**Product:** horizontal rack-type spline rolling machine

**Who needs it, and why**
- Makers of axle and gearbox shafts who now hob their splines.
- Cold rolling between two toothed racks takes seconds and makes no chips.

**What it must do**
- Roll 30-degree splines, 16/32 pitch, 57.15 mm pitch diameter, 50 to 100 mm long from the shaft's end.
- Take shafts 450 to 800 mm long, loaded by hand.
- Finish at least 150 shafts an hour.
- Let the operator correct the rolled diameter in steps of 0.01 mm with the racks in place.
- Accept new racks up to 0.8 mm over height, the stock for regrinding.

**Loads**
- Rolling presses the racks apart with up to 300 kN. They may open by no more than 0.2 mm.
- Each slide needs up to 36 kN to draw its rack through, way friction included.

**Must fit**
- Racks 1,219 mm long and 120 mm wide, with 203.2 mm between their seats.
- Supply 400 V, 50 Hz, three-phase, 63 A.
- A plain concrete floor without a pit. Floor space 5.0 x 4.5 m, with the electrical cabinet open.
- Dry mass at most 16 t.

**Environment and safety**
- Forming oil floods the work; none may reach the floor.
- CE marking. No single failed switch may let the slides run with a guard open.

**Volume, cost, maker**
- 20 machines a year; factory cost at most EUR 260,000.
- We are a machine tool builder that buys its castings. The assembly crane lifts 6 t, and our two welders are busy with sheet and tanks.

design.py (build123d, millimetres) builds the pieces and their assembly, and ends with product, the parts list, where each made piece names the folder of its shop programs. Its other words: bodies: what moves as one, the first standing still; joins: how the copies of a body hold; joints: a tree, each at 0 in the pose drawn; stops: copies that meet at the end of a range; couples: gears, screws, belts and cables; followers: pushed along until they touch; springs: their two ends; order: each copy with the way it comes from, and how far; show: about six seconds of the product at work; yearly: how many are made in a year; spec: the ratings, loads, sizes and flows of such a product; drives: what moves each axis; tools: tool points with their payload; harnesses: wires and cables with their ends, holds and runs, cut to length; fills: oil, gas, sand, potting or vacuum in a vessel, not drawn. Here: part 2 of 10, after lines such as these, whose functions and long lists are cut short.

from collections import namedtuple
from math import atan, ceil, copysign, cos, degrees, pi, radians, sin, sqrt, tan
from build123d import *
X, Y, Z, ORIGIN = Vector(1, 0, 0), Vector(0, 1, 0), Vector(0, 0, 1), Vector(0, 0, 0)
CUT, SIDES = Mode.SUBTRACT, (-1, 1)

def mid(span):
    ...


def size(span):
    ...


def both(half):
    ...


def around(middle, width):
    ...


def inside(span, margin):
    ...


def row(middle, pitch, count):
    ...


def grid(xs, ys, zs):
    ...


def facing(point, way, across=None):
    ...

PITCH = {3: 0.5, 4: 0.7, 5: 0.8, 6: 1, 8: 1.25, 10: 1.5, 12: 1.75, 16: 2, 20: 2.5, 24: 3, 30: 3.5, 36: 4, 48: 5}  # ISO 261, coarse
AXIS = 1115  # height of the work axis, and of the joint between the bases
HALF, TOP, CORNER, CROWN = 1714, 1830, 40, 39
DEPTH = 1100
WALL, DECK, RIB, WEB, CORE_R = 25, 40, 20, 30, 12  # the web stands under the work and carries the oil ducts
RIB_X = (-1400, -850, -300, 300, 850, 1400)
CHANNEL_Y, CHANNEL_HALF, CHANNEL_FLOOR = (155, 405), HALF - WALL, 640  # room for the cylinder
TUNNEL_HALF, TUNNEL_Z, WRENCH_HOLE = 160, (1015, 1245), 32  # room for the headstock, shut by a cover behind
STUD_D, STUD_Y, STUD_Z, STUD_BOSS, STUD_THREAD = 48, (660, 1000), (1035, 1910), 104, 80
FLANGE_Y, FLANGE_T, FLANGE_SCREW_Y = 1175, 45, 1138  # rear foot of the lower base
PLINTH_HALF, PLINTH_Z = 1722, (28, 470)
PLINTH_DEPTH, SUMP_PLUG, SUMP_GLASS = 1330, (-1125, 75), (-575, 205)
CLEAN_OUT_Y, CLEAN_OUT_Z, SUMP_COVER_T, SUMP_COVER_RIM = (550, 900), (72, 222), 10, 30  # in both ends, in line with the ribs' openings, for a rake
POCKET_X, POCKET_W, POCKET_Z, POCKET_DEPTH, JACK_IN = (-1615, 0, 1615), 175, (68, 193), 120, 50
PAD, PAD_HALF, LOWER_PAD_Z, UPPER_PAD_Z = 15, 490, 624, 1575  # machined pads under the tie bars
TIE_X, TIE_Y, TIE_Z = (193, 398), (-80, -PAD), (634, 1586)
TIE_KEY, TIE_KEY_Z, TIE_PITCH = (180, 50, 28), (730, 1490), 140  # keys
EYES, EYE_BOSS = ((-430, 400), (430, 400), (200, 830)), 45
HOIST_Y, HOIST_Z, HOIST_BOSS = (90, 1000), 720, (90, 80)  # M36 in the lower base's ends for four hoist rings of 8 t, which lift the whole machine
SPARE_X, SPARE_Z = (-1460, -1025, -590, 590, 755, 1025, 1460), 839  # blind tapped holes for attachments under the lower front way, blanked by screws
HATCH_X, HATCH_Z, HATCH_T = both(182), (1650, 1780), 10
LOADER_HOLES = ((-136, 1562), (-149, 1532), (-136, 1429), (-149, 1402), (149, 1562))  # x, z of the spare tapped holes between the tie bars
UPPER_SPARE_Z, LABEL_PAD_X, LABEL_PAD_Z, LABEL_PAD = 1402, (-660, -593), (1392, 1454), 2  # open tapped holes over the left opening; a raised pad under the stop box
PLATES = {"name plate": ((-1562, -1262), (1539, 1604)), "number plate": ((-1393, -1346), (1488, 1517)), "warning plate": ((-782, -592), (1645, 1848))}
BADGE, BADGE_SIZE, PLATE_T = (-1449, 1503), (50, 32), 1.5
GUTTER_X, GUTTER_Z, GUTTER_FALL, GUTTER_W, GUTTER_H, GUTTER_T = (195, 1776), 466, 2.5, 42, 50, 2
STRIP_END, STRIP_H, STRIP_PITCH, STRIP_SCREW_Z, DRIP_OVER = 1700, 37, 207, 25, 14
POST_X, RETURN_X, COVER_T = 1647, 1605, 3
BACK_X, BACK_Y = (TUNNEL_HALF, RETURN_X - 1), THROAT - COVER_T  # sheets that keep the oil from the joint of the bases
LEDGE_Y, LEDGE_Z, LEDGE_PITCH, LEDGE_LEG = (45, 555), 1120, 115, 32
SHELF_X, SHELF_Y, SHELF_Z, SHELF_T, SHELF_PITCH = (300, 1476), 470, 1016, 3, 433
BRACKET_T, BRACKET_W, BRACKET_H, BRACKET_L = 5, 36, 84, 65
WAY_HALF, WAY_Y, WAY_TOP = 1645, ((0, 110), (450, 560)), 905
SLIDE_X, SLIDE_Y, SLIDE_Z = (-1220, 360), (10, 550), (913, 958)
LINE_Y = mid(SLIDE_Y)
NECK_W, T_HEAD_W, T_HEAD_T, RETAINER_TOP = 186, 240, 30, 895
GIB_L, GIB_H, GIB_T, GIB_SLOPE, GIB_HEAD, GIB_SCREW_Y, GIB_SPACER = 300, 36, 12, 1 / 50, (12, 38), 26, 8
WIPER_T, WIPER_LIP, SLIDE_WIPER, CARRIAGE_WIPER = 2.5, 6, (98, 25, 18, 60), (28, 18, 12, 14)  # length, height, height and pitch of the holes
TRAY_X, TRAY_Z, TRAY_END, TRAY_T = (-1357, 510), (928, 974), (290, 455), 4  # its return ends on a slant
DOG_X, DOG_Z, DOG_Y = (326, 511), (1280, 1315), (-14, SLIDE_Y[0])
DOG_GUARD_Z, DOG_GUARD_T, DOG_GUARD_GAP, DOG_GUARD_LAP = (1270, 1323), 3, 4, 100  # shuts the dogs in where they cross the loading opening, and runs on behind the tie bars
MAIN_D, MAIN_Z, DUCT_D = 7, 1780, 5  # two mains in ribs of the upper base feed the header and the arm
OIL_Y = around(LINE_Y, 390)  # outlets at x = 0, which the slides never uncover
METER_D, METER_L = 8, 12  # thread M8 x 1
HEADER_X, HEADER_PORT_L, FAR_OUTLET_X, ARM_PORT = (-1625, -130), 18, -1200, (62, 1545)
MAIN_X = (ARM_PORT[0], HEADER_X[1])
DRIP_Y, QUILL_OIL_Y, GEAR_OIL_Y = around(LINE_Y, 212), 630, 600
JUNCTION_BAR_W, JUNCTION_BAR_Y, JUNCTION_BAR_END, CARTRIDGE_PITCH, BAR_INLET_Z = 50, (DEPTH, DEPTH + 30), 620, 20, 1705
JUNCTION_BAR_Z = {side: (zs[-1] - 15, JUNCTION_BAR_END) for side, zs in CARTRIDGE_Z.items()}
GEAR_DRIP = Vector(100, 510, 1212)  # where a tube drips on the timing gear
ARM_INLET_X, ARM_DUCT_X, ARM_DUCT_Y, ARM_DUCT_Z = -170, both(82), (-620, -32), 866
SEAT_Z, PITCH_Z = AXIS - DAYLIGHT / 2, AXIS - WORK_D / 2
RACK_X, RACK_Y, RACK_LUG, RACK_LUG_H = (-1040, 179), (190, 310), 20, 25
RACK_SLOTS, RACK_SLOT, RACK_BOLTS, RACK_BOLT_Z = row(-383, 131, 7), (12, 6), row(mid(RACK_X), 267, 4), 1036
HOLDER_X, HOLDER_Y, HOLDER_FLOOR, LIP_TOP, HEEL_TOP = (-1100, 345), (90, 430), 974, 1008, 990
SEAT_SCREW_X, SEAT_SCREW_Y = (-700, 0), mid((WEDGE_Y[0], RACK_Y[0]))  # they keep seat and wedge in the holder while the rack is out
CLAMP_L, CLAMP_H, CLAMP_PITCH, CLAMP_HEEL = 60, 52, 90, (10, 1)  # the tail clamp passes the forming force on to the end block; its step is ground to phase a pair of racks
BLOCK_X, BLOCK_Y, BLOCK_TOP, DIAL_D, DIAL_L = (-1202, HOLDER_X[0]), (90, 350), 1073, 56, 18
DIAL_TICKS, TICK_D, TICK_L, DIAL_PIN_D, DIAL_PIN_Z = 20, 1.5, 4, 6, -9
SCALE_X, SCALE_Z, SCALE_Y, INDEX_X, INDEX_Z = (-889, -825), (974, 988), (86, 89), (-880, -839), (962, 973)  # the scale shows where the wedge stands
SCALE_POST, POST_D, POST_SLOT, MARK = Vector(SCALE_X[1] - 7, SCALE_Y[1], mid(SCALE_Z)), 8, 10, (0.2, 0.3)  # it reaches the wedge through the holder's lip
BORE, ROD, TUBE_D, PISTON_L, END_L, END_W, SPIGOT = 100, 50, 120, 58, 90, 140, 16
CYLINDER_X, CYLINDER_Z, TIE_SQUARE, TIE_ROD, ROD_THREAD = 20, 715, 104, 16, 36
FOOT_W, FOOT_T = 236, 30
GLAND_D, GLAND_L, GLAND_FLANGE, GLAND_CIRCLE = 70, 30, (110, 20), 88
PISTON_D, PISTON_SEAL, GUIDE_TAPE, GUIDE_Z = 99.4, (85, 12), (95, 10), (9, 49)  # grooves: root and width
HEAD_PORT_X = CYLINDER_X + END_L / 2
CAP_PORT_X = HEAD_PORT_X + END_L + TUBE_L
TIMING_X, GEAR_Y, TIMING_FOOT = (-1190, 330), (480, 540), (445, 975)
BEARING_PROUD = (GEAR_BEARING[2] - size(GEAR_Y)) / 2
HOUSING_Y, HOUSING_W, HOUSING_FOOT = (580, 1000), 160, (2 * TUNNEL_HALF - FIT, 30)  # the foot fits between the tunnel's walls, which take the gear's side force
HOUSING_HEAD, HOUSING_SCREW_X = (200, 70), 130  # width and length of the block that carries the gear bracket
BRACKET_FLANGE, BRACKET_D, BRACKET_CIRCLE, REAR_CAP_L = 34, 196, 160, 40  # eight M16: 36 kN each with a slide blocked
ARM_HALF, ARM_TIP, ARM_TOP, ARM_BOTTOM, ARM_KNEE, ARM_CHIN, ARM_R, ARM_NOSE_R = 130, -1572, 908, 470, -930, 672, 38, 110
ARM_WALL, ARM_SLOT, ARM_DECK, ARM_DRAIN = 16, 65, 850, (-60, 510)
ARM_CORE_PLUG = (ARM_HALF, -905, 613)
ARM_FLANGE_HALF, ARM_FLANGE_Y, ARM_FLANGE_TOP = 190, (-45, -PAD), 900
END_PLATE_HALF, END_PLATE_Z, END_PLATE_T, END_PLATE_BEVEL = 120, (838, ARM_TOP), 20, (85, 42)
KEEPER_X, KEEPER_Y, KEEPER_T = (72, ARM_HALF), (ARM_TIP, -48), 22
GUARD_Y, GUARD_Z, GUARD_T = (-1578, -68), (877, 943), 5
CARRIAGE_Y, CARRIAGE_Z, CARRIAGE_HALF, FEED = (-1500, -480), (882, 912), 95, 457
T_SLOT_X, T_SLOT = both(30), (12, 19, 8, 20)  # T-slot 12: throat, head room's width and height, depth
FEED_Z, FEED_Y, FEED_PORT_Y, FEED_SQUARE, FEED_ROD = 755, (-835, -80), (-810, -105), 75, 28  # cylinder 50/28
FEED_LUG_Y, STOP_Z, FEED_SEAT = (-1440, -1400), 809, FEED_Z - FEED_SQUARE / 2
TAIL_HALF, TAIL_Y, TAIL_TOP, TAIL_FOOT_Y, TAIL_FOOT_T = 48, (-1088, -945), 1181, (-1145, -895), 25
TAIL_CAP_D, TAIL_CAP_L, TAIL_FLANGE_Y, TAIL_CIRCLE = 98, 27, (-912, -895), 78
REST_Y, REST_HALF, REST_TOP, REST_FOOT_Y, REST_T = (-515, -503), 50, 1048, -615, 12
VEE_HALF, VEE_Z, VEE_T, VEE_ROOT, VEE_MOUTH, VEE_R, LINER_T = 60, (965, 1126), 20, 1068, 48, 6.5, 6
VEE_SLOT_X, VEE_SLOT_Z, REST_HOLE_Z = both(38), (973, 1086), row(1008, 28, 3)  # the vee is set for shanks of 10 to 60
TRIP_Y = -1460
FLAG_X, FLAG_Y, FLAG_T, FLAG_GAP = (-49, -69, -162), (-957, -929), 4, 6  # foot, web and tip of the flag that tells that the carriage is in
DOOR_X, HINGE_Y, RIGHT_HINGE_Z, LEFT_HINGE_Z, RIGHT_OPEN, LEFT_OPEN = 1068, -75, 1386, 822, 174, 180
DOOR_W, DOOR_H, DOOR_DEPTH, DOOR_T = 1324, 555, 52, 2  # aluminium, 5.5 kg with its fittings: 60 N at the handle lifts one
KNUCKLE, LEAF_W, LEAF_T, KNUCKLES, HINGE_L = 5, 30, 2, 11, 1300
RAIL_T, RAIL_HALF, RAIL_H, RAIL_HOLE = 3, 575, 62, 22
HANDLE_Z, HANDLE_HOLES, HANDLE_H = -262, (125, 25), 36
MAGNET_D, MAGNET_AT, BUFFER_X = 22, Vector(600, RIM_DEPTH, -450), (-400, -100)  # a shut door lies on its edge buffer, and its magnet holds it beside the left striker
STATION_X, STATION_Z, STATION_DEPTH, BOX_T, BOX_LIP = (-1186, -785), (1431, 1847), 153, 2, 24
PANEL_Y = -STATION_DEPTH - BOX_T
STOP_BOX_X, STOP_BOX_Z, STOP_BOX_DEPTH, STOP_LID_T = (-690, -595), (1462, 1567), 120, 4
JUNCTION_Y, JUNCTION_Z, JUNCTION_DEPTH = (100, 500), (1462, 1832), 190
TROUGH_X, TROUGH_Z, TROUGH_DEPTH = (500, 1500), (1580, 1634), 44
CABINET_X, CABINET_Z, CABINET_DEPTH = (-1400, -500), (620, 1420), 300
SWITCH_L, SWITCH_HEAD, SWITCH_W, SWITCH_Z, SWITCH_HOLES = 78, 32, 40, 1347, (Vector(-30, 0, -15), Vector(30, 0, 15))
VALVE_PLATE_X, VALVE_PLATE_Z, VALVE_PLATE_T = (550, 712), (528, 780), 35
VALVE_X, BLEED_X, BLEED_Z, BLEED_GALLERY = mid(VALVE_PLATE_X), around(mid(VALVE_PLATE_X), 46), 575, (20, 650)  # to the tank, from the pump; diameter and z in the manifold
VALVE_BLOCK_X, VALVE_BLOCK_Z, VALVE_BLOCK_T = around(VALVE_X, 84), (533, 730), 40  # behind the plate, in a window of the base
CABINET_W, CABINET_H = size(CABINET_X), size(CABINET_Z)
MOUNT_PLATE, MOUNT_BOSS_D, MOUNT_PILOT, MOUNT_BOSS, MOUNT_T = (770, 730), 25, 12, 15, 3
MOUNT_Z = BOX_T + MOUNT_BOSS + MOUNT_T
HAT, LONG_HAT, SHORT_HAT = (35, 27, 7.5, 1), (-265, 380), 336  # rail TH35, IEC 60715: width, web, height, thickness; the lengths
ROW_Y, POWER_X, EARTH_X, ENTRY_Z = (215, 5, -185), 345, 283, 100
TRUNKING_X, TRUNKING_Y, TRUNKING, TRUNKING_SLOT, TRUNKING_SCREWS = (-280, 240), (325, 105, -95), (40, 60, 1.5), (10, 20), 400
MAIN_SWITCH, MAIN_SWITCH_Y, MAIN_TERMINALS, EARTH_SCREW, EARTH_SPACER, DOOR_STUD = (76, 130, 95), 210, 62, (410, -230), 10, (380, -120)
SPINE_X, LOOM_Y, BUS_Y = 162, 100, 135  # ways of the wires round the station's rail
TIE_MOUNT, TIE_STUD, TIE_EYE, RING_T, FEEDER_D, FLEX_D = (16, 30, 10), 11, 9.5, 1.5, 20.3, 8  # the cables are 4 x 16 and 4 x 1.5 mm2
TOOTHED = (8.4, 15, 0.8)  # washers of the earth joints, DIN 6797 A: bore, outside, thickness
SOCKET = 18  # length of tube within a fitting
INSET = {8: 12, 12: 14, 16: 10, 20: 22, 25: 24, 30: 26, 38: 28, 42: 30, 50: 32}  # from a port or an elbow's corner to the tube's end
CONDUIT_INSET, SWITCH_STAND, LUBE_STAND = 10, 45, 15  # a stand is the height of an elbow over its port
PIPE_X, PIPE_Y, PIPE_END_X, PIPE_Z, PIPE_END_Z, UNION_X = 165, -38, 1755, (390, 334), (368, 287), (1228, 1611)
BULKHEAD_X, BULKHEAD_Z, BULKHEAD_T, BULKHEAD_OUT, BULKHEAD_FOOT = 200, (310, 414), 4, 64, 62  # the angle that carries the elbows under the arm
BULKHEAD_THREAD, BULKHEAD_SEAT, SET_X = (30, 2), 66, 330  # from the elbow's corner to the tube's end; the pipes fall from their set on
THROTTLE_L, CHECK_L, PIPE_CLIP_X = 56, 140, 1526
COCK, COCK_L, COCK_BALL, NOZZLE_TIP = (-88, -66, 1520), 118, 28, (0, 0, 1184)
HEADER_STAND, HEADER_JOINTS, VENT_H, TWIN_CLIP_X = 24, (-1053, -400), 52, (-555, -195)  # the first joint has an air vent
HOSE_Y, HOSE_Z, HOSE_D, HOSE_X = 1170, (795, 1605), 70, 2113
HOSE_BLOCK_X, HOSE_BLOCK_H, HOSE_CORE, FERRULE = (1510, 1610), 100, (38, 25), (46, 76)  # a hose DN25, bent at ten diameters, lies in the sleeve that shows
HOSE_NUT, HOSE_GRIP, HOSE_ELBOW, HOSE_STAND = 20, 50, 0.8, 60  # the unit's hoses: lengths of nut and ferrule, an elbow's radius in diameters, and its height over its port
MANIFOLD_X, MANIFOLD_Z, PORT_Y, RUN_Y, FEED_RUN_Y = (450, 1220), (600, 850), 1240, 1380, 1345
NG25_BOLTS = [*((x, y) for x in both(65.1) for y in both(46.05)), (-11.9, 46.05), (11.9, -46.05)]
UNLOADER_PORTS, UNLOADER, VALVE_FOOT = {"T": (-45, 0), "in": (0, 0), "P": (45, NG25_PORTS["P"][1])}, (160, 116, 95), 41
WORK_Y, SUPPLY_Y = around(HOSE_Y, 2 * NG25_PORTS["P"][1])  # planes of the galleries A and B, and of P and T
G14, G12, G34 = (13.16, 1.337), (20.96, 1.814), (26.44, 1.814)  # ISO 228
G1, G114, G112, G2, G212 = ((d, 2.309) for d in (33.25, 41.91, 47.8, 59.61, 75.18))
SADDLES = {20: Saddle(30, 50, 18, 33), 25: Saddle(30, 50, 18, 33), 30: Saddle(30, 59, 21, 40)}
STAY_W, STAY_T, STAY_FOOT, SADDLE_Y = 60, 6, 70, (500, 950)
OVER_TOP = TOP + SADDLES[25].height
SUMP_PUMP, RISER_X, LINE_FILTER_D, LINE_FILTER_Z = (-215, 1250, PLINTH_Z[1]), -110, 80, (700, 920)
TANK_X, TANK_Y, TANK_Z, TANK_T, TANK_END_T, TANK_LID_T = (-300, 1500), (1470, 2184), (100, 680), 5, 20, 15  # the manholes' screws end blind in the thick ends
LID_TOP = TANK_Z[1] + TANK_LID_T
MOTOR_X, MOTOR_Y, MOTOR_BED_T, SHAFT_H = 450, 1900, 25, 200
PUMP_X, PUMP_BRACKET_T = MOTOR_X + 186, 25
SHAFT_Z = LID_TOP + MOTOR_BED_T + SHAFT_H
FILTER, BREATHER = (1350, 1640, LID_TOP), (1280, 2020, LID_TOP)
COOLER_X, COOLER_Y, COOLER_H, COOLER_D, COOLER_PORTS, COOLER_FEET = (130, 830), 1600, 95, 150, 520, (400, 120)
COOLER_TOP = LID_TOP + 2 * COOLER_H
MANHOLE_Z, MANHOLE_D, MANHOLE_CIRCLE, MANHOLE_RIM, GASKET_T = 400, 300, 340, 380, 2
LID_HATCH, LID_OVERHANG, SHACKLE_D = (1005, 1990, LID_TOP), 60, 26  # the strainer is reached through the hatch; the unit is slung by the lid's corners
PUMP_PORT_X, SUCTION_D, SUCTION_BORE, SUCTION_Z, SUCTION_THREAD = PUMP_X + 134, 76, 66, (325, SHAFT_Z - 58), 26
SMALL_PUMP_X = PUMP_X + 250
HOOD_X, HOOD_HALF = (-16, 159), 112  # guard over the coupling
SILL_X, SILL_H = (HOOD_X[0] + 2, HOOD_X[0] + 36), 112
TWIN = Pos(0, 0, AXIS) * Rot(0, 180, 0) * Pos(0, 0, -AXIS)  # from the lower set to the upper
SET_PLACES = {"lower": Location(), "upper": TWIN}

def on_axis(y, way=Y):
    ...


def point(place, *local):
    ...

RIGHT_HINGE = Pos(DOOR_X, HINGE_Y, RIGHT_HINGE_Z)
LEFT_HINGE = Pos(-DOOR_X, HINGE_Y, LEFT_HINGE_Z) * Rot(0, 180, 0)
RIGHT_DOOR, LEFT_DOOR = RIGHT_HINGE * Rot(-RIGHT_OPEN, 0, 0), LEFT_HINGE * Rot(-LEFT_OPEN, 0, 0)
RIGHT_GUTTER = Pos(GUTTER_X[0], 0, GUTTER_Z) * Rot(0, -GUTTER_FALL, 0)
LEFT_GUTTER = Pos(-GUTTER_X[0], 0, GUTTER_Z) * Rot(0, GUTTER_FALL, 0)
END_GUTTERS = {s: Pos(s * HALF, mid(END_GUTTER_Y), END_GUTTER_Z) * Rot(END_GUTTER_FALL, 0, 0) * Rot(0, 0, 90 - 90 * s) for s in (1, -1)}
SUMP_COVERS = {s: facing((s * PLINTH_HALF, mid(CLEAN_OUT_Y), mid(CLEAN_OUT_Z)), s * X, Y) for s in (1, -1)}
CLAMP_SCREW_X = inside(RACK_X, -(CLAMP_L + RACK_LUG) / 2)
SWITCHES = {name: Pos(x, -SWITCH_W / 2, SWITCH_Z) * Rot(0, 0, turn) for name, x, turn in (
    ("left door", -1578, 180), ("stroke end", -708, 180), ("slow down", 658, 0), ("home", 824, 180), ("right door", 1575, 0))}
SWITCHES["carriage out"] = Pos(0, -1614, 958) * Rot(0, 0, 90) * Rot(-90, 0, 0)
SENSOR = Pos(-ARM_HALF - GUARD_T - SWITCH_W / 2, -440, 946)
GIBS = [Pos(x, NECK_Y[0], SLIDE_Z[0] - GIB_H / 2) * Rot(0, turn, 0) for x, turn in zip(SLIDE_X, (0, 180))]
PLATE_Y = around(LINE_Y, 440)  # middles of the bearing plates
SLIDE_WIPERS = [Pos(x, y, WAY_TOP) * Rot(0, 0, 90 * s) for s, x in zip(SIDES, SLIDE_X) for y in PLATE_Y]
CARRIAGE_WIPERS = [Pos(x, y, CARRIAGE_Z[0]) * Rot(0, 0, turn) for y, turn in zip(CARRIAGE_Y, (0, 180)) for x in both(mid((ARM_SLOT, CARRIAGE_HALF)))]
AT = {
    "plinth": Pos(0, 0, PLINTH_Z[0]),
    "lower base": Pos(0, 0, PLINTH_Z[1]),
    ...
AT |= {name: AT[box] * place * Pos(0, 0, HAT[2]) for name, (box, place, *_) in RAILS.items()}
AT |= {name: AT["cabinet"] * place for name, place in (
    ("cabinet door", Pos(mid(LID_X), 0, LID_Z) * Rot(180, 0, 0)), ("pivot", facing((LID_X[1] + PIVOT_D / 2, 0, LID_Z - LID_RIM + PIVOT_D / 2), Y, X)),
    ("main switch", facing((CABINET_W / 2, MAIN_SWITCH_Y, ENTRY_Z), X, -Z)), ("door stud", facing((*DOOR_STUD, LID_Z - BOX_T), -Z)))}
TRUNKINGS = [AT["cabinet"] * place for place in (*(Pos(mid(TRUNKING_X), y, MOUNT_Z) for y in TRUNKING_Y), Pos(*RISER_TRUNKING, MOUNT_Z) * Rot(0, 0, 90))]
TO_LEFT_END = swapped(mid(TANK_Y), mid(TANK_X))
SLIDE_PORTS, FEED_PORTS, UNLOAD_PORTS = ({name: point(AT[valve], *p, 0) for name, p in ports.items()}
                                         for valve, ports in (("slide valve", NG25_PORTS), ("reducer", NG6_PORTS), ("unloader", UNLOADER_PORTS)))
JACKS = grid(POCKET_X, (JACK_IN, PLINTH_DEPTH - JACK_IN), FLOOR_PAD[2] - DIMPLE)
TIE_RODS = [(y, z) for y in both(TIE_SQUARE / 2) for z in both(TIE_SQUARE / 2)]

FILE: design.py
# ---------------------------------------------------------------- Pipes and conduits, from port to port
#
# Hydraulic oil   tank, strainer, Suction pipe, double vane pump; gallery T, Tank hose, cooler with its bypass, Cooler pipe, filter, tank: 289 L/min at 2.9 m/s
#   small section 29 L/min: Creep hose, gallery P with relief valve (105 bar) and gauge. Alone it feeds the carriage, and the slides at 41 mm/s: 7 kW at most
#   large section 188 L/min: Pressure hose, unloading valve, and through its check to P. It idles to T unless the slides run fast, and above 75 bar
#                 both sections take 30 kW at 70 bar; no state takes more than 32 kW and 58 A, and a cycle takes 18 kW in the mean
#   slides        slide valve A to the rod side of both cylinders, which pull the racks through the work; B to both caps, the upper through the hose
#   carriage      reducing valve and feed valve, then the feed and return pipes along plinth and arm
#   speed         Bleed pipe from the large section to the two setting valves, and Bleed return pipe to T
# Forming oil     sump in the plinth, sump pump, Sump pipe, line filter, Forming oil pipe, cock and nozzle; it runs back through the lower base and the gutters
# Way oil         lubricator, tees to the arm line and the header, upper junction bar, Lube link, lower junction bar

Run = namedtuple("Run", "d wall radius inset path")


def pipe(d, wall, *path):
    return Run(d, wall, 2 * d, INSET[d], [Vector(p) for p in path])


def conduit(d, *path):
    return Run(d, 2.5, 30 * d, CONDUIT_INSET, [Vector(p) for p in path])


def arch(d, bore, radius, first, y, top, last):
    """A hose that leaves the manifold, rises at y, and falls to its other port."""
    return Run(d, (d - bore) / 2, radius, 0, [first, *grid(first.X, y, (first.Z, top)), *grid(*last[:2], (top, last[2]))])


def plinth_line(k, x):
    return Vector(x, PIPE_Y, PIPE_Z[k] + (PIPE_END_Z[k] - PIPE_Z[k]) * max(x - SET_X, 0) / (PIPE_END_X - SET_X))


def entry(switch, out=0):
    return point(SWITCHES[switch], -SWITCH_L / 2 - out, 0, 0)


LEG = INSET[20] + SOCKET  # length of an elbow's leg on the carriage lines
BULKHEAD_PORT_X, BULKHEADS = PIPE_X + BULKHEAD_SEAT - INSET[20], [facing(p, X, -Y) for p in grid(PIPE_X, PIPE_Y, PIPE_Z)]
CHECK_END_Y, THROTTLE_END_Y = FEED_PORT_Y[0] + 2 * LEG + CHECK_L, FEED_PORT_Y[1] - 2 * LEG - THROTTLE_L
CYLINDER_PORT_Y, UPPER_CYLINDER_Z, OUTLET_Z = LINE_Y + END_W / 2, 2 * AXIS - CYLINDER_Z, PLINTH_Z[1] + 29.22
FORM_X, RETURN_PORT_X, FEED_PORT_X, FEED_PORT_Z = 535, 1015, (MANIFOLD_X[1] - 80, FEED_PORTS["B"].X), 700
UNIT_PORT_Z, UNIT_RUN_Y, INLET_Z = (765, 660), 1428, LID_TOP + 48.3  # heights of the galleries P and T
PRESSURE_PORT, CREEP_PORT, TANK_PORT = Vector(UNLOAD_PORTS["in"].X, PORT_Y, 812), Vector(800, PORT_Y, UNIT_PORT_Z[0]), Vector(SLIDE_PORTS["T"].X, PORT_Y, UNIT_PORT_Z[1])
RELIEF = facing((MANIFOLD_X[1], SUPPLY_Y, UNIT_PORT_Z[0]), X, Y)
COOLER_IN, COOLER_OUT = around(mid(COOLER_X), COOLER_PORTS)
COOLER_WATER = grid(-size(COOLER_X) / 2 - 30, 0, around(COOLER_H, 70))  # G1 ports for the works' cooling water
LUBE_OUTLET, LUBE_Y, LINK_X, DROP_X = point(AT["lubricator"], 102, -70, 190), DEPTH + LUBE_STAND, TUNNEL_HALF + 40, MAIN_X[1] - 55
LINK_END = [(0, JUNCTION_BAR_END), (0, JUNCTION_BAR_END + 55), (LINK_X, JUNCTION_BAR_END + 55)]
HEADERS = {"Left header": (HEADER_X[0], HEADER_JOINTS[0]), "Middle header": HEADER_JOINTS, "Right header": (HEADER_JOINTS[1], HEADER_X[1])}
PIPES = {
    "Arm feed pipe": pipe(20, 2, (PIPE_X, CHECK_END_Y, FEED_Z), (PIPE_X, -315, FEED_Z), (PIPE_X, -290, PIPE_Z[1]), plinth_line(1, PIPE_X)),
    "Arm return pipe": pipe(20, 2, (PIPE_X, THROTTLE_END_Y, FEED_Z), (PIPE_X, THROTTLE_END_Y, PIPE_Z[0]), plinth_line(0, PIPE_X)),
    "Long return pipe": pipe(20, 2, *(plinth_line(0, x) for x in (BULKHEAD_PORT_X, SET_X, UNION_X[0]))),
    "Short return pipe": pipe(20, 2, plinth_line(0, UNION_X[0]), plinth_line(0, PIPE_END_X)),
    "Long feed pipe": pipe(20, 2, *(plinth_line(1, x) for x in (BULKHEAD_PORT_X, SET_X, UNION_X[1]))),
    "Short feed pipe": pipe(20, 2, plinth_line(1, UNION_X[1]), plinth_line(1, PIPE_END_X)),
    **{name: pipe(20, 2, plinth_line(k, PIPE_END_X), *grid((PIPE_END_X, FEED_PORT_X[k]), FEED_RUN_Y, PIPE_END_Z[k]), *grid(FEED_PORT_X[k], (FEED_RUN_Y, PORT_Y), FEED_PORT_Z))
       for k, name in enumerate(("Side return pipe", "Side feed pipe"))},
    # The main lines behind the frame
    "Lower forming pipe": pipe(30, 2.5, *grid(FORM_X, (PORT_Y, RUN_Y), CYLINDER_Z), *grid(HEAD_PORT_X, (RUN_Y, CYLINDER_PORT_Y), CYLINDER_Z)),
    "Lower return pipe": pipe(30, 2.5, *grid(RETURN_PORT_X, (PORT_Y, RUN_Y), CYLINDER_Z), *grid(CAP_PORT_X, (RUN_Y, CYLINDER_PORT_Y), CYLINDER_Z)),
    "Hose feed pipe": pipe(30, 2.5, *grid(RETURN_PORT_X, (PORT_Y, RUN_Y), HOSE_Z[0]), *grid(mid(HOSE_BLOCK_X), (RUN_Y, PORT_Y), HOSE_Z[0])),
    "Upper forming pipe": pipe(30, 2.5, *grid(FORM_X, (PORT_Y, RUN_Y), HOSE_Z[0]), (FORM_X, RUN_Y, CABINET_Z[1]), *grid(-HEAD_PORT_X, (RUN_Y, CYLINDER_PORT_Y), UPPER_CYLINDER_Z)),
    "Upper return pipe": pipe(30, 2.5, *grid(mid(HOSE_BLOCK_X), (PORT_Y, RUN_Y), HOSE_Z[1]), *grid(-CAP_PORT_X, (RUN_Y, CYLINDER_PORT_Y), UPPER_CYLINDER_Z)),
    "Cooler pipe": pipe(50, 2, *grid(COOLER_OUT, COOLER_Y, (COOLER_TOP, COOLER_TOP + 190)), *grid(FILTER[0] - 305, FILTER[1], (COOLER_TOP + 190, INLET_Z)),
                        (FILTER[0] - 120, FILTER[1], INLET_Z)),
    "Bleed pipe": pipe(25, 2, *grid(BLEED_X[1], (VALVE_BLOCK_T, WORK_Y), BLEED_Z)),
    "Bleed return pipe": pipe(25, 2, *grid(BLEED_X[0], (VALVE_BLOCK_T, SUPPLY_Y), BLEED_Z)),
    "Sump pipe": pipe(25, 2.5, *grid(RISER_X, SUMP_PUMP[1], (OUTLET_Z, LINE_FILTER_Z[0]))),
    "Forming oil pipe": pipe(25, 2.5, *grid(RISER_X, SUMP_PUMP[1], (LINE_FILTER_Z[1], OVER_TOP)), (*COCK[:2], OVER_TOP), (*COCK[:2], COCK[2] - INSET[25] - SOCKET)),
    "Main conduit": pipe(42, 3, (-820, -75, 1892), *grid(-600, 1250, (1892, CABINET_Z[1]))),
    **{name: pipe(20, 2, *grid(xs, OIL_Y[0], TOP + HEADER_STAND)) for name, xs in HEADERS.items()},
    "Arm lube line": pipe(8, 1, *grid((ARM_PORT[0], ARM_INLET_X), -PAD - LUBE_STAND, ARM_PORT[1]), (ARM_INLET_X, -PAD - LUBE_STAND, 990),
                          *grid(ARM_INLET_X, ARM_FLANGE_Y[0] - LUBE_STAND, (930, ARM_DUCT_Z))),
    # From the lubricator to the mains and the junction bars
    "Lube feed line": pipe(8, 1, LUBE_OUTLET, LUBE_OUTLET - 70 * X, *grid((LUBE_OUTLET.X - 130, MAIN_X[0]), LUBE_Y, MAIN_Z)),
    "Lube cross line": pipe(8, 1, *grid(MAIN_X, LUBE_Y, MAIN_Z)),
    "Lube drop line": pipe(8, 1, *grid((MAIN_X[1], DROP_X), LUBE_Y, MAIN_Z), *grid((DROP_X, -JUNCTION_BAR_W / 2), LUBE_Y, BAR_INLET_Z)),
    "Gear oil tube": pipe(8, 1, *grid((0, GEAR_DRIP.X), GEAR_OIL_Y, TUNNEL_Z[1] - LUBE_STAND), GEAR_DRIP),
    "Lube link": pipe(8, 1, *((x, LUBE_Y, 2 * AXIS - z) for x, z in LINK_END), *((x, LUBE_Y, z) for x, z in LINK_END[::-1])),
}
TROUGH_SWITCHES, CONDUIT_Y = ("slow down", "home", "right door"), -22
TROUGH_ENTRY_X = [entry(switch, 80).X for switch in TROUGH_SWITCHES]  # a conduit bends at three diameters or more, or ends in an elbow
SWITCH_CONDUITS, WALL_PORT = [f"{switch.capitalize()} conduit" for switch in TROUGH_SWITCHES], Vector(300, 0, 1640)
CONDUITS = {
    "Arm conduit": conduit(20, (STATION_X[1], -110, 1660), (-735, -110, 1660), (-530, -70, 1565), (-320, -36, 1650), (60, -44, 1655), (170, -70, 1540),
                           (172, -70, 545), (142, -160, 485), (142, -440, 548), (142, -850, 522), (142, -1340, 668),
                           (142, -1600, 736), (20, -1725, 775), entry("carriage out", SWITCH_STAND) - 70 * Z, entry("carriage out", SWITCH_STAND)),
    "Wall conduit": conduit(20, (STATION_X[1], -72, 1662), (-735, -72, 1662), *grid((-630, 150), -14, WALL_PORT.Z), *grid((240, WALL_PORT.X), -SWITCH_STAND, WALL_PORT.Z)),
    "Station conduit": conduit(20, (STATION_X[1], CONDUIT_Y, mid(TROUGH_Z)), (125, CONDUIT_Y, mid(TROUGH_Z))),
    "Trough conduit": conduit(20, (215, CONDUIT_Y, mid(TROUGH_Z)), (TROUGH_X[0], CONDUIT_Y, mid(TROUGH_Z))),
    "Sensor conduit": conduit(16, *grid(138, (-PAD, -95), 1525), (140, -95, 1400), (152, -30, 1100), (152, -30, ARM_FLANGE_TOP)),
    "Left door conduit": conduit(16, entry("left door"), *grid(-1110, -SWITCH_W / 2, (SWITCH_Z, STATION_Z[0]))),
    "Stroke end conduit": conduit(20, *grid(entry("stroke end", SWITCH_STAND).X, -SWITCH_W / 2, (SWITCH_Z, STOP_BOX_Z[0]))),
    **{name: conduit(16, entry(switch), *grid(x, -SWITCH_W / 2, (SWITCH_Z, TROUGH_Z[0]))) for name, switch, x in zip(SWITCH_CONDUITS, TROUGH_SWITCHES, TROUGH_ENTRY_X)},
}
HOSES = {  # between manifold and hydraulic unit
    "Pressure hose": arch(46, 32, 305, PRESSURE_PORT, PORT_Y + HOSE_STAND, 1500, (PUMP_PORT_X, MOTOR_Y, SHAFT_Z + 80)),
    "Creep hose": arch(25, 15, 295, CREEP_PORT, PORT_Y + HOSE_STAND, 1410, (SMALL_PUMP_X, MOTOR_Y, SHAFT_Z + 80)),
    "Tank hose": arch(64, 50, 212, TANK_PORT, UNIT_RUN_Y, 1260, (COOLER_IN, COOLER_Y, COOLER_TOP)),
}
HOSE_STUDS = dict(zip(HOSES, ((G114, 20), (G12, 14), (G2, 24))))  # thread and length
RUNS = {**PIPES, **CONDUITS, **HOSES}


def start(name):
    """The first port of a run, with z along the tube."""
    return facing(RUNS[name].path[0], RUNS[name].path[1] - RUNS[name].path[0])


def finish(name):
    return facing(RUNS[name].path[-1], RUNS[name].path[-2] - RUNS[name].path[-1])


def elbow(port, other):
    """An elbow on that port, with its second leg along other."""
    return facing(port.position, other, Plane(port).z_dir)


MAIN_LINES = [name for name, run in PIPES.items() if run.d == 30]
BLEED_LINES = ("Bleed pipe", "Bleed return pipe")
STAYS = [facing(a + (b - a) * share, (a - b).cross(Y), a - b) for line, share in (("return", 0.4), ("forming", 0.8))
         for a, b in [PIPES[f"Upper {line} pipe"].path[1:3]]]
AT["stay"] = STAYS[0]
PIPE_CLAMPS = {  # by the size of the tube; x lies along it, and z points away from what carries the clamp
    20: [facing(p, X, Y) for p in grid(PIPE_END_X, mid(SADDLE_Y), PIPE_END_Z)],
    25: [facing(a + (b - a) * ((y - a.Y) / (b - a).Y), Z, b - a) for a, b in [PIPES["Forming oil pipe"].path[1:3]] for y in SADDLE_Y],
    30: STAYS,
}
CABINET_ENTRIES = {"supply": AT["cabinet"] * facing((CABINET_W / 2 - MAIN_TERMINALS, CABINET_H / 2, ENTRY_Z), Y),
                   "motor": AT["cabinet"] * facing((POWER_X - 9, -CABINET_H / 2, ENTRY_Z), -Y)}
VALVE_ENTRY = AT["cabinet"] * facing((-80, -CABINET_H / 2, ENTRY_Z), -Y)
BOX_ENTRIES = [AT["junction box"] * facing((-size(JUNCTION_Y) / 2, y, 40), -X) for y in (0, -100)]  # to the cabinet, and for the works' own cable
MOTOR_ENTRY = AT["motor"] * facing((-230, -105, SHAFT_H + 248), -Y)
PUMP_ENTRY, LUBE_ENTRY = Pos(SUMP_PUMP) * facing((-32, -80, 129), -X), AT["lubricator"] * facing((90, -30, 235), X)
TIES = {f"{name} {k}": facing(at, out, way) for name, mounts in {  # mounts for cable ties; x lies along the cable
    "supply": [((-HALF, 800, mid(JUNCTION_Z)), -X, Y), ((-1560, DEPTH, mid(JUNCTION_Z)), Y, X)],
    "motor": [*((p, Z, X) for p in grid((-1050, -600), 1290, PLINTH_Z[1])), ((-170, 1640, LID_TOP), Z, X)],
    "sump": [((-680, 1205, PLINTH_Z[1]), Z, X), *((p, Y, Z) for p in grid(-420, DEPTH, (720, 840)))],
    "lube": [*((p, Y, Z) for p in grid(-420, DEPTH, (1230, 1620))), *((p, Y, X) for p in grid((-260, 130), DEPTH, 1760))],
    "valves": [(p, Y, X) for p in (*grid((-260, 100, 300), DEPTH, 950), *grid((520, 850, 1000, 1230), DEPTH, 1150))],
    "door": [((MANIFOLD_X[0] - 50, DEPTH, 700), Y, Z)],
    "arm": [((-ARM_HALF - GUARD_T, -185, ARM_FLANGE_TOP - 6), -X, -Y)],
    "station": [(point(AT["station"], *p, BOX_T), -Y, way) for p, way in (((SPINE_X, -70), Z), ((SPINE_X, 62), Z), ((-60, -170), X), ((55, BUS_Y), X), ((-80, BUS_Y), X))],
    "cabinet": [(point(AT["cabinet"], *p, MOUNT_Z), Y, -Z) for p in ((-355, 200), (-355, -200), (EARTH_X - 20, -125))]}.items() for k, (at, out, way) in enumerate(mounts, 1)}
ELBOWED = {("Arm conduit", finish): Y, ("Wall conduit", finish): Y, ("Stroke end conduit", start): -X}  # the way of each elbow's thread
GLANDED = {d: [(name, end) for name, run in CONDUITS.items() if run.d == d for end in (start, finish) if (name, end) not in ELBOWED] for d in (16, 20)}
GLANDS = {d: [end(name) for name, end in ends] for d, ends in GLANDED.items()}
SWITCH_ELBOWS = [elbow(end(name), way) for (name, end), way in ELBOWED.items()]
ELBOWS = [facing((PIPE_X, FEED_PORT_Y[0], FEED_Z), -X, Y), facing((PIPE_X, FEED_PORT_Y[1], FEED_Z), -X, -Y), elbow(start("Arm return pipe"), Y),
          elbow(finish("Short return pipe"), Y), elbow(finish("Short feed pipe"), Y)]
CLIPS = [facing(a + (b - a) * share, X, b - a) for k, share in ((8, 0.5), (10, 0.5)) for a, b in [CONDUITS["Arm conduit"].path[k:k + 2]]]
FLANGE_CLIP = next(facing(a + (b - a) * 0.925, -Y, a - b) for a, b in [CONDUITS["Arm conduit"].path[5:7]])
LUBE_CLIP = facing((LINK_X, LUBE_Y, AXIS + 35), Y, Z)
CLIP_OFF, FLANGE_CLIP_OFF = 142 - ARM_HALF, ARM_FLANGE_Y[0] - FLANGE_CLIP.position.Y
TWIN_CLIPS = [Pos(x, 0, WALL_PORT.Z) for x in TWIN_CLIP_X]
MAIN_ELBOW, RECEPTACLE = elbow(start("Main conduit"), -Z), facing((STATION_X[1], -122, 1718), X)
STATION_PORTS = [start("Arm conduit"), start("Wall conduit"), start("Station conduit"), finish("Left door conduit"), RECEPTACLE]
TROUGH_PORTS = [finish(name) for name in ("Trough conduit", *SWITCH_CONDUITS)]
STOP_BOX = ("stop box", "stop lid", size(STOP_BOX_X), size(STOP_BOX_Z), STOP_BOX_DEPTH)
JUNCTION_BOX = ("junction box", "junction lid", size(JUNCTION_Y), size(JUNCTION_Z), JUNCTION_DEPTH)
STOP_BUTTON = AT["stop box"] * Pos(0, 0, STOP_BOX_DEPTH + STOP_LID_T)


# ---------------------------------------------------------------- Screws, tapped holes, dowels and keys

Fixing = namedtuple("Fixing", "standard d length sink seats coat", defaults=[""])  # a seat lies under the head, with z toward it


def cap(d, length, out, points, sink=0, on=Location()):
    return Fixing("ISO4762", d, length, sink, [on * facing(p, out) for p in points])


def button(d, length, out, points, on=Location()):
    return cap(d, length, out, points, on=on)._replace(standard="ISO7380")


def countersunk(d, length, out, points):
    return cap(d, length, out, points)._replace(standard="ISO10642")


def wiper_screws(wiper, places):
    return moved(button(4, 10, -Y, grid(both(wiper[3] / 2), -WIPER_T, wiper[2])), *places)


def saddle_screws(d, length, places):
    return moved(cap(6, length, Z, grid(0, both(SADDLES[d].pitch / 2), SADDLES[d].height - 7), 7), *places)


def moved(fixing, *places):
    return fixing._replace(seats=[place * seat for place in places for seat in fixing.seats])


def circle(d, z, first=0, count=4):
    return [Vector(d / 2, 0, z).rotate(Axis.Z, first + 360 * k / count) for k in range(count)]


HERE = Location()
TICKS = circle(DIAL_D + 0.5, 0, 0, DIAL_TICKS)
WAY_SCREWS, PLATE_SCREWS = row(0, 285, 12), row(mid(SLIDE_X), 250, 7)
SET_FIXINGS = {
    "ways": cap(16, 55, Z, grid(WAY_SCREWS, [mid(ys) for ys in WAY_Y], WAY_TOP - 22), 22),
    "cylinder": cap(20, 55, Z, grid((HEAD_PORT_X - 27, CAP_PORT_X + 27), around(LINE_Y, 190), CHANNEL_FLOOR + FOOT_T)),
    "bearing plates": button(6, 14, -Z, grid(PLATE_SCREWS, PLATE_Y, WAY_TOP + 4.5))._replace(sink=4.5),
    "holder": cap(16, 45, Z, grid(row(mid(HOLDER_X), 440, 4), (117, 390), SLIDE_Z[1] + 15), 40),
    "end block": cap(16, 110, Z, grid(mid(BLOCK_X), (125, 328), BLOCK_TOP - 30), 30),
    "timing rack": cap(10, 35, Z, grid(row(mid(TIMING_X), 285, 6), 460, TIMING_FOOT[1])),
    "rack": cap(12, 130, -Y, grid(RACK_BOLTS, RACK_Y[0] + 14, RACK_BOLT_Z), 14),
    "clamps": cap(10, 90, Z, grid(CLAMP_SCREW_X, around(mid(RACK_Y), CLAMP_PITCH), SEAT_Z + CLAMP_H - 15), 15),
    "seat": cap(6, 45, Z, grid(SEAT_SCREW_X, SEAT_SCREW_Y, SEAT_Z - 7), 7),
    "scale": cap(5, 70, -Y, [SCALE_POST - size(SCALE_Y) * Y]),
    "index": button(3, 8, -Y, grid(both(10), SCALE_Y[0] - HOLDER_Y[0], 0), AT["index"]),
    "gland": cap(8, 35, -Z, circle(GLAND_CIRCLE, 9 - GLAND_FLANGE[1], 45), 9, AT["gland"]),
    "wipers": wiper_screws(SLIDE_WIPER, SLIDE_WIPERS),
    "retainers": cap(16, 55, Z, grid(row(0, 610, 6), around(LINE_Y, 296), RETAINER_TOP - 18), 18),
    "gibs": moved(cap(8, 35, -X, [(-GIB_SPACER - GIB_HEAD[0], GIB_SCREW_Y, 0)]), *GIBS),
}
LOWER_ARM_Z = (520, 650, 830)
FIXINGS = {
    **{f"lower {name}": fixing for name, fixing in SET_FIXINGS.items()},
    **{f"upper {name}": moved(fixing, TWIN) for name, fixing in SET_FIXINGS.items()},
    "base front": cap(24, 180, Z, grid(RIB_X, LINE_Y, CHANNEL_FLOOR - 28), 28),
    "base rear": cap(24, 80, Z, grid(RIB_X, FLANGE_SCREW_Y, PLINTH_Z[1] + FLANGE_T)),
    "tie bars": cap(20, 70, -Y, grid([s * x for s in SIDES for x in around(mid(TIE_X), TIE_PITCH)], TIE_Y[0] + 22,
                                     [z for key in TIE_KEY_Z for z in around(key, TIE_PITCH)]), 22),
    "spare holes": cap(10, 16, -Y, grid(SPARE_X, 10, SPARE_Z), 10),
    **{f"{side} junction bar": cap(6, 45, Y, [(x, JUNCTION_BAR_Y[1], z) for x, z in zip((17, -17), inside(JUNCTION_BAR_Z[side], 18))], on=place)
       for side, place in SET_PLACES.items()},
    "strip right": button(6, 14, -X, grid(TIE_X[0] - 3, -42, around(1016, 22))),
    "strip left": button(6, 14, X, grid(3 - TIE_X[0], -42, around(1016, 22))),
    **{f"dog guard {side}": button(6, 14, -s * X, grid(s * (TIE_X[0] - DOG_GUARD_T), -38, around(mid(DOG_GUARD_Z), 18))) for side, s in (("right", 1), ("left", -1))},
    "tie bar plate": button(6, 14, -Y, grid(0, -4, both(14)), AT["tie bar plate"]),
    "hatch": button(6, 14, -Y, grid(inside(HATCH_X, 14), 4 - HATCH_T, row(mid(HATCH_Z), 51, 3)))._replace(sink=4),
    "rear cover": button(6, 14, Y, grid(both(TUNNEL_HALF + WALL / 2), DEPTH + COVER_T, inside(TUNNEL_Z, 10))),
    **{name: button(3, 8, -Y, grid(inside(xs, 6), -PLATE_T, (zs[0] + 6, min(zs[1], TOP - CROWN) - 6) if size(zs) > 40 else mid(zs))) for name, (xs, zs) in PLATES.items()},
    "badge": button(3, 8, Z, grid(both(BADGE_SIZE[0] / 2 - 6), 0, PLATE_T), AT["badge"]),
    "valve plate": cap(12, 35, -Y, grid(inside(VALVE_PLATE_X, 23), 16 - VALVE_PLATE_T, inside(VALVE_PLATE_Z, 19)), 16),
    **{f"{side} gutter": button(6, 14, -Y, grid([s * (20 + STRIP_PITCH * k) for k in range(8)], -2 * GUTTER_T, STRIP_SCREW_Z), place)
       for side, s, place in (("right", 1, RIGHT_GUTTER), ("left", -1, LEFT_GUTTER))},
    **{f"{side} {name}": fixing for side, s in (("right", 1), ("left", -1)) for name, fixing in (
        ("end gutter", button(6, 14, X, grid(GUTTER_T, row(0, 450, 3), 38), END_GUTTERS[s])),
        ("sump cover", cap(10, 25, Z, grid(row(0, size(CLEAN_OUT_Y) / 2 + 16, 3), both(size(CLEAN_OUT_Z) / 2 + 16), GASKET_T + SUMP_COVER_T), on=SUMP_COVERS[s])),
        ("end cover", cap(10, 16, -Y, grid(s * 1680, BACK_Y, around(AXIS, 330)))),
        ("flap", button(6, 14, -s * X, grid(s * POST_X, row(mid(LEDGE_Y), LEDGE_PITCH, 5)[:3], LEDGE_Z - 20))),
        ("guard", button(6, 14, s * X, grid(s * (ARM_HALF + GUARD_T), row(mid(GUARD_Y), 340, 5), 898))))},
    "shelves": cap(10, 25, -Y, grid([s * x for s in SIDES for x in row(mid(SHELF_X), SHELF_PITCH, 3)], BACK_Y - BRACKET_T, around(SHELF_Z + 50, 32))),
    "tray": button(6, 14, -Y, grid(row(mid(SLIDE_X), 370, 5), SLIDE_Y[0] - TRAY_T, 943)),

    "dogs": cap(6, 30, -Y, grid([x for dog in DOG_X for x in around(dog, 24)], DOG_Y[0] + 7, DOG_Z[0] + 10), 7),
    "housing": cap(16, 55, Z, grid(both(HOUSING_SCREW_X), row(mid(HOUSING_Y), 170, 3), TUNNEL_Z[0] + HOUSING_FOOT[1])),
    "gear bracket": cap(16, 45, -Z, circle(BRACKET_CIRCLE, 17, 22.5, 8), 17, on_axis(HOUSING_Y[0] - BRACKET_FLANGE)),
    "gear cap": cap(6, 20, -Z, circle(86, -10 - BEARING_PROUD), on=AT["gear bracket"]),
    "quill key": cap(6, 20, Z, grid(both(18), 0, 10), on=AT["quill key"]),
    "quill nut": cap(6, 20, Z, circle(50, 8), 7, AT["quill nut"]),
    "rear cap": cap(10, 35, Z, circle(104, 18, 45), on=AT["rear cap"]),
    "arm": cap(20, 55, -Y, grid(both(162), ARM_FLANGE_Y[0] + 8, LOWER_ARM_Z), 8),
    "feed cylinder": cap(10, 35, Z, grid(both(26), inside(FEED_Y, -12), FEED_Z - FEED_SQUARE / 2 + 16)),
    "feed lug": cap(10, 35, Z, grid((-54, 0, 54), mid(FEED_LUG_Y), CARRIAGE_Z[1] - 11), 11),
    "keepers": cap(10, 25, Z, grid(both(112), row(mid(KEEPER_Y), 287, 6), ARM_TOP + KEEPER_T - 11), 11),
    "carriage wipers": wiper_screws(CARRIAGE_WIPER, CARRIAGE_WIPERS),
    "end plate": cap(10, 16, -Y, [(104, ARM_TIP - 5, 874), (0, ARM_TIP - 5, 856)], 15),
    "switch bracket": cap(6, 20, Z, grid((-2, 14), ARM_TIP - END_PLATE_T / 2, ARM_TOP + 12), 18),
    "tailstock": cap(10, 45, Z, grid(T_SLOT_X, (-1120, -925), CARRIAGE_Z[1] + TAIL_FOOT_T + 2)),
    "rest": cap(10, 25, Z, grid(T_SLOT_X, -560, CARRIAGE_Z[1] + REST_T)),
    "trip": cap(10, 45, Z, grid(T_SLOT_X[1], TRIP_Y, CARRIAGE_Z[1] + 27)),
    "flag": button(4, 10, Z, grid(FLAG_X[0] - 6.5, inside(FLAG_Y, 7), CARRIAGE_Z[1] + FLAG_T)),
    "vee": cap(6, 30, Y, grid(VEE_SLOT_X, REST_Y[1] + VEE_T, REST_HOLE_Z[1:])),
    "liner": countersunk(4, 16, Z, grid(both(mid((VEE_MOUTH, VEE_HALF))), REST_Y[1] + VEE_T / 2, VEE_Z[1] + LINER_T)),
    "tail cap": cap(6, 30, Z, circle(TAIL_CIRCLE, TAIL_CAP_L - 7), 7, AT["tail cap"]),
    "tail top": cap(6, 30, Z, grid(both(32), inside(TAIL_Y, 22), TAIL_TOP + 22)),
    "nose cap": cap(6, 20, Z, circle(TAIL_CIRCLE + 4, 10, 45), on=AT["nose cap"]),
    "sensor": cap(5, 50, -X, grid(-SWITCH_W / 2, both(30), -11), on=SENSOR),
    "conduit clips": moved(button(6, 14, Z, [(0, 24, 2 - CLIP_OFF)]), *CLIPS),
    "flange clip": button(6, 14, Z, [(0, 24, 2 - FLANGE_CLIP_OFF)], FLANGE_CLIP),
    "lube clip": button(6, 14, Z, [(0, 24, 2 - LUBE_STAND)], LUBE_CLIP),
    "twin clips": moved(button(6, 14, -Y, [(0, -2, 24)]), *TWIN_CLIPS),
    **{f"{side} {name}": fixing for side, hinge, door in (("right", RIGHT_HINGE, RIGHT_DOOR), ("left", LEFT_HINGE, LEFT_DOOR)) for name, fixing in (
        ("rail", button(6, 14, -Y, grid(row(0, 270, 5), -HINGE_Y - RAIL_T, RAIL_H - 12), hinge)),
        ("handle", button(4, 6, Y, grid(both(HANDLE_HOLES[0] / 2), KNUCKLE + DOOR_T, around(HANDLE_Z, HANDLE_HOLES[1])), door)),
        ("magnet", button(4, 6, -Y, [MAGNET_AT - DOOR_T * Y], door)))},
    "switches": cap(5, 50, -Y, [point(place, hole) - SWITCH_W / 2 * Y for place in list(SWITCHES.values())[:-1] for hole in SWITCH_HOLES]),
    "arm switch": cap(5, 50, Z, [point(SWITCHES["carriage out"], hole) + SWITCH_W / 2 * Z for hole in SWITCH_HOLES]),
    "station": cap(10, 16, Z, grid(both(160), (-160, 130), BOX_T), on=AT["station"]),
    "panel": button(5, 10, -Y, grid(inside(STATION_X, 18), PANEL_Y, inside(STATION_Z, 15))),
    "button guard": button(5, 10, -Y, grid(both(10), -2, 47.5), AT["button guard"]),
    "stop box": button(6, 14, Z, grid(both(22), both(25), 4), AT["stop box"]),
    "stop lid": button(5, 10, Z, grid(both(39), both(44), STOP_BOX_DEPTH + STOP_LID_T), AT["stop box"]),
    "junction box": cap(10, 16, Z, grid(both(150), both(125), BOX_T), on=AT["junction box"]),
    "junction lid": button(5, 10, Z, grid(both(180), both(170), JUNCTION_DEPTH + BOX_T), AT["junction box"]),
    "trough": button(6, 14, -Y, grid(inside(TROUGH_X, 150), -2, TROUGH_Z[1] + 12)),
    "cabinet": cap(10, 16, Z, grid(both(400), both(330), BOX_T), on=AT["cabinet"]),
    "mounting plate": cap(8, 16, Z, grid(*(both(side / 2 - 20) for side in MOUNT_PLATE), MOUNT_Z), on=AT["cabinet"]),
    "long rails": moved(button(5, 10, Z, grid(row(0, 300, 3), 0, HAT[3] - HAT[2])), *(AT[f"{name} rail"] for name in ("upper", "middle", "lower"))),
    **{name: button(6, 14, Z, grid(both(140), 0, HAT[3] - HAT[2]), AT[name]) for name in ("station rail", "junction rail")},
    "trunkings": moved(button(5, 10, Z, grid(both(TRUNKING_SCREWS / 2), 0, TRUNKING[2])), *TRUNKINGS),
    "main switch": button(5, 10, Z, grid(both(26), both(45), 0), AT["main switch"]),
    "earth": cap(8, 35, Z, [(*EARTH_SCREW, BOX_T + EARTH_SPACER + RING_T + TOOTHED[2])], on=AT["cabinet"]),
    "bulkhead": button(6, 14, -Y, grid((22, BULKHEAD_FOOT - 12), -BULKHEAD_T, 0), AT["bulkhead"]),
    "pipe clip": button(6, 14, -Y, grid(0, -3, 48), AT["pipe clip"]),
    "hose blocks": cap(10, 150, Y, [(x, PORT_Y - 11, z) for hose in HOSE_Z for x, z in zip(inside(HOSE_BLOCK_X, 16), around(hose, HOSE_BLOCK_H - 32)[::-1])], 11),
    "manifold": cap(10, 150, Y, grid(inside(MANIFOLD_X, 18), PORT_Y - 11, inside(MANIFOLD_Z, 22)), 11),
    "slide valve": cap(12, 60, Z, [(*p, VALVE_FOOT) for p in NG25_BOLTS], 75, AT["slide valve"]),
    "unloader": cap(12, 60, Z, grid(both(66), both(46), VALVE_FOOT), UNLOADER[2] - VALVE_FOOT, AT["unloader"]),
    "feed valve": cap(5, 90, Z, [*grid(-20.25, both(15.5), 34.5), *grid(20.25, both(16.25), 34.5)], on=AT["feed valve"]),  # ISO 4401 NG6
    "stays": moved(cap(10, 25, Y, grid(0, DEPTH - RUN_Y + STAY_T, around(-STAY_FOOT, 26))), *STAYS),
    **{f"pipe clamp {k}": saddle_screws(30, 45, [stay]) for k, stay in enumerate(STAYS, 1)},
    "top clamps": saddle_screws(25, 45, PIPE_CLAMPS[25]),
    "side clamps": saddle_screws(20, 45, PIPE_CLAMPS[20]),
    "sump pump": cap(6, 20, Z, circle(115, 10, 45), on=Pos(SUMP_PUMP)),
    "lubricator": cap(6, 20, -Y, grid(both(111), -6, 162), on=AT["lubricator"]),
    "pump bracket": cap(16, 45, Z, grid((24, 62), both(135), PUMP_BRACKET_T), on=AT["pump bracket"]),
    "pump": cap(16, 60, Z, grid(both(90.5), 0, PUMP_BRACKET_T), on=AT["pump"]),  # SAE C
    "coupling guard": button(6, 14, Z, grid(inside(HOOD_X, 25), both(HOOD_HALF + 16), 2), AT["motor"]),
    "filter": cap(10, 25, Z, grid(0, both(110), 9), on=Pos(FILTER)),
    "sill": button(6, 14, Z, grid(SILL_X[1] - 12, both(70), 2), AT["motor"]),
    "cooler": cap(10, 16, Z, grid(both(COOLER_FEET[0] / 2), both(COOLER_FEET[1] / 2 + 18), 6), on=AT["cooler"]),
    **{f"{side} manhole": cap(8, 16, Z, circle(MANHOLE_CIRCLE, GASKET_T + TANK_T, 22.5, 8), on=place * AT["manhole"]) for side, place in (("right", HERE), ("left", TO_LEFT_END))},
    "lid hatch": cap(8, 16, Z, circle(MANHOLE_CIRCLE, GASKET_T + TANK_T, 22.5, 8), on=Pos(LID_HATCH)),
}
COATED = {  # screws that are painted with the machine, or plated; the other cap screws are black
    "white": ("tie bars", "spare holes", "valve plate", "arm", "end plate", "hatch", "rear cover", "tie bar plate", "strip right", "strip left", "right gutter", "left gutter",
              "right end gutter", "left end gutter", "tray", "conduit clips", "flange clip", "twin clips", "right handle", "left handle",
              "lower cylinder", "upper cylinder", "right magnet", "left magnet", "right end cover", "left end cover", "station", "junction box", "cabinet", "cooler"),
    "bright": ("tailstock", "tail top", "tail cap", "trip", "vee", "switches", "arm switch", "lower scale", "upper scale", "mounting plate", "earth",
               "right manhole", "left manhole", "lid hatch", "sensor", "dogs", "lower gibs", "upper gibs", "lower gland", "upper gland"),
}
FIXINGS |= {name: FIXINGS[name]._replace(coat=coat) for coat, names in COATED.items() for name in names}


def screw_name(fixing):
    kind = {"ISO4762": "cap", "ISO7380": "button", "ISO10642": "countersunk"}[fixing.standard]
    return f"{fixing.coat} {kind} screw".strip().capitalize() + f" M{fixing.d}x{fixing.length}"


Tapping = namedtuple("Tapping", "d pitch depth mouths")  # z of a mouth points out of the metal
Dowels = namedtuple("Dowels", "d zs seats")  # a seat lies in the joint, and the pin spans zs from it


def tapping(d, depth, out, points, pitch=None, on=HERE):
    return Tapping(d, pitch or PITCH[d], depth, [on * facing(p, out) for p in points])


def port(pipe_thread, depth, out, points):
    return tapping(pipe_thread[0], depth, out, points, pipe_thread[1])


def outlets(out, points):
    return tapping(METER_D, METER_L, out, points, 1)


def end_eyes(xs, y, z):
    """M12 for a swivel eye in either end of a bar."""
    return Tapping(12, PITCH[12], 22, [facing((x, y, z), s * X) for s, x in zip(SIDES, xs)])


TAPPINGS = {
    **{name: Tapping(f.d, PITCH[f.d], f.length + 2 * PITCH[f.d], f.seats) for name, f in FIXINGS.items()},
    "tie mounts": Tapping(6, PITCH[6], TIE_STUD + 2, list(TIES.values())),
    "jacks": tapping(30, POCKET_Z[0] - PLINTH_Z[0], -Z, [(p.X, p.Y, PLINTH_Z[0]) for p in JACKS]),
    "sump plug": port(G34, 2 * WALL, Y, [(SUMP_PLUG[0], PLINTH_DEPTH, SUMP_PLUG[1])]),
    "sump glass": port(G1, 2 * WALL, Y, [(SUMP_GLASS[0], PLINTH_DEPTH, SUMP_GLASS[1])]),
    "studs": tapping(STUD_D, STUD_THREAD + 8, Z, grid(RIB_X, STUD_Y, AXIS)),
    "eye bolts": tapping(30, 52, Z, [(*eye, TOP + EYE_BOSS) for eye in EYES]),
    "hoist rings": Tapping(36, PITCH[36], 56, [facing((s * HALF, y, HOIST_Z), s * X) for s in SIDES for y in HOIST_Y]),
    "loader": tapping(12, 22, -Y, [(x, -PAD, z) for x, z in LOADER_HOLES]),
    "upper spare holes": tapping(8, 14, -Y, grid([x for x in SPARE_X if x < 0], 0, UPPER_SPARE_Z)),
    "core plug": port(G114, ARM_WALL + 2, X, [ARM_CORE_PLUG]),
    "wall conduits": tapping(20, 14, -Y, [WALL_PORT, start("Sensor conduit").position], 1.5),
    "sensor conduit": tapping(20, 12, Z, [finish("Sensor conduit").position], 1.5),
    "tie rods": tapping(TIE_ROD, 28, Z, [(*p, 0) for p in TIE_RODS], on=AT["head"]),
    "cylinder ports": port(G1, 22, Y, grid((HEAD_PORT_X, CAP_PORT_X), CYLINDER_PORT_Y, CYLINDER_Z)),
    "piston lock": tapping(8, (BORE - ROD_THREAD) / 2 + 1, X, [(BORE / 2, 0, GUIDE_Z[1])], on=AT["piston"]),
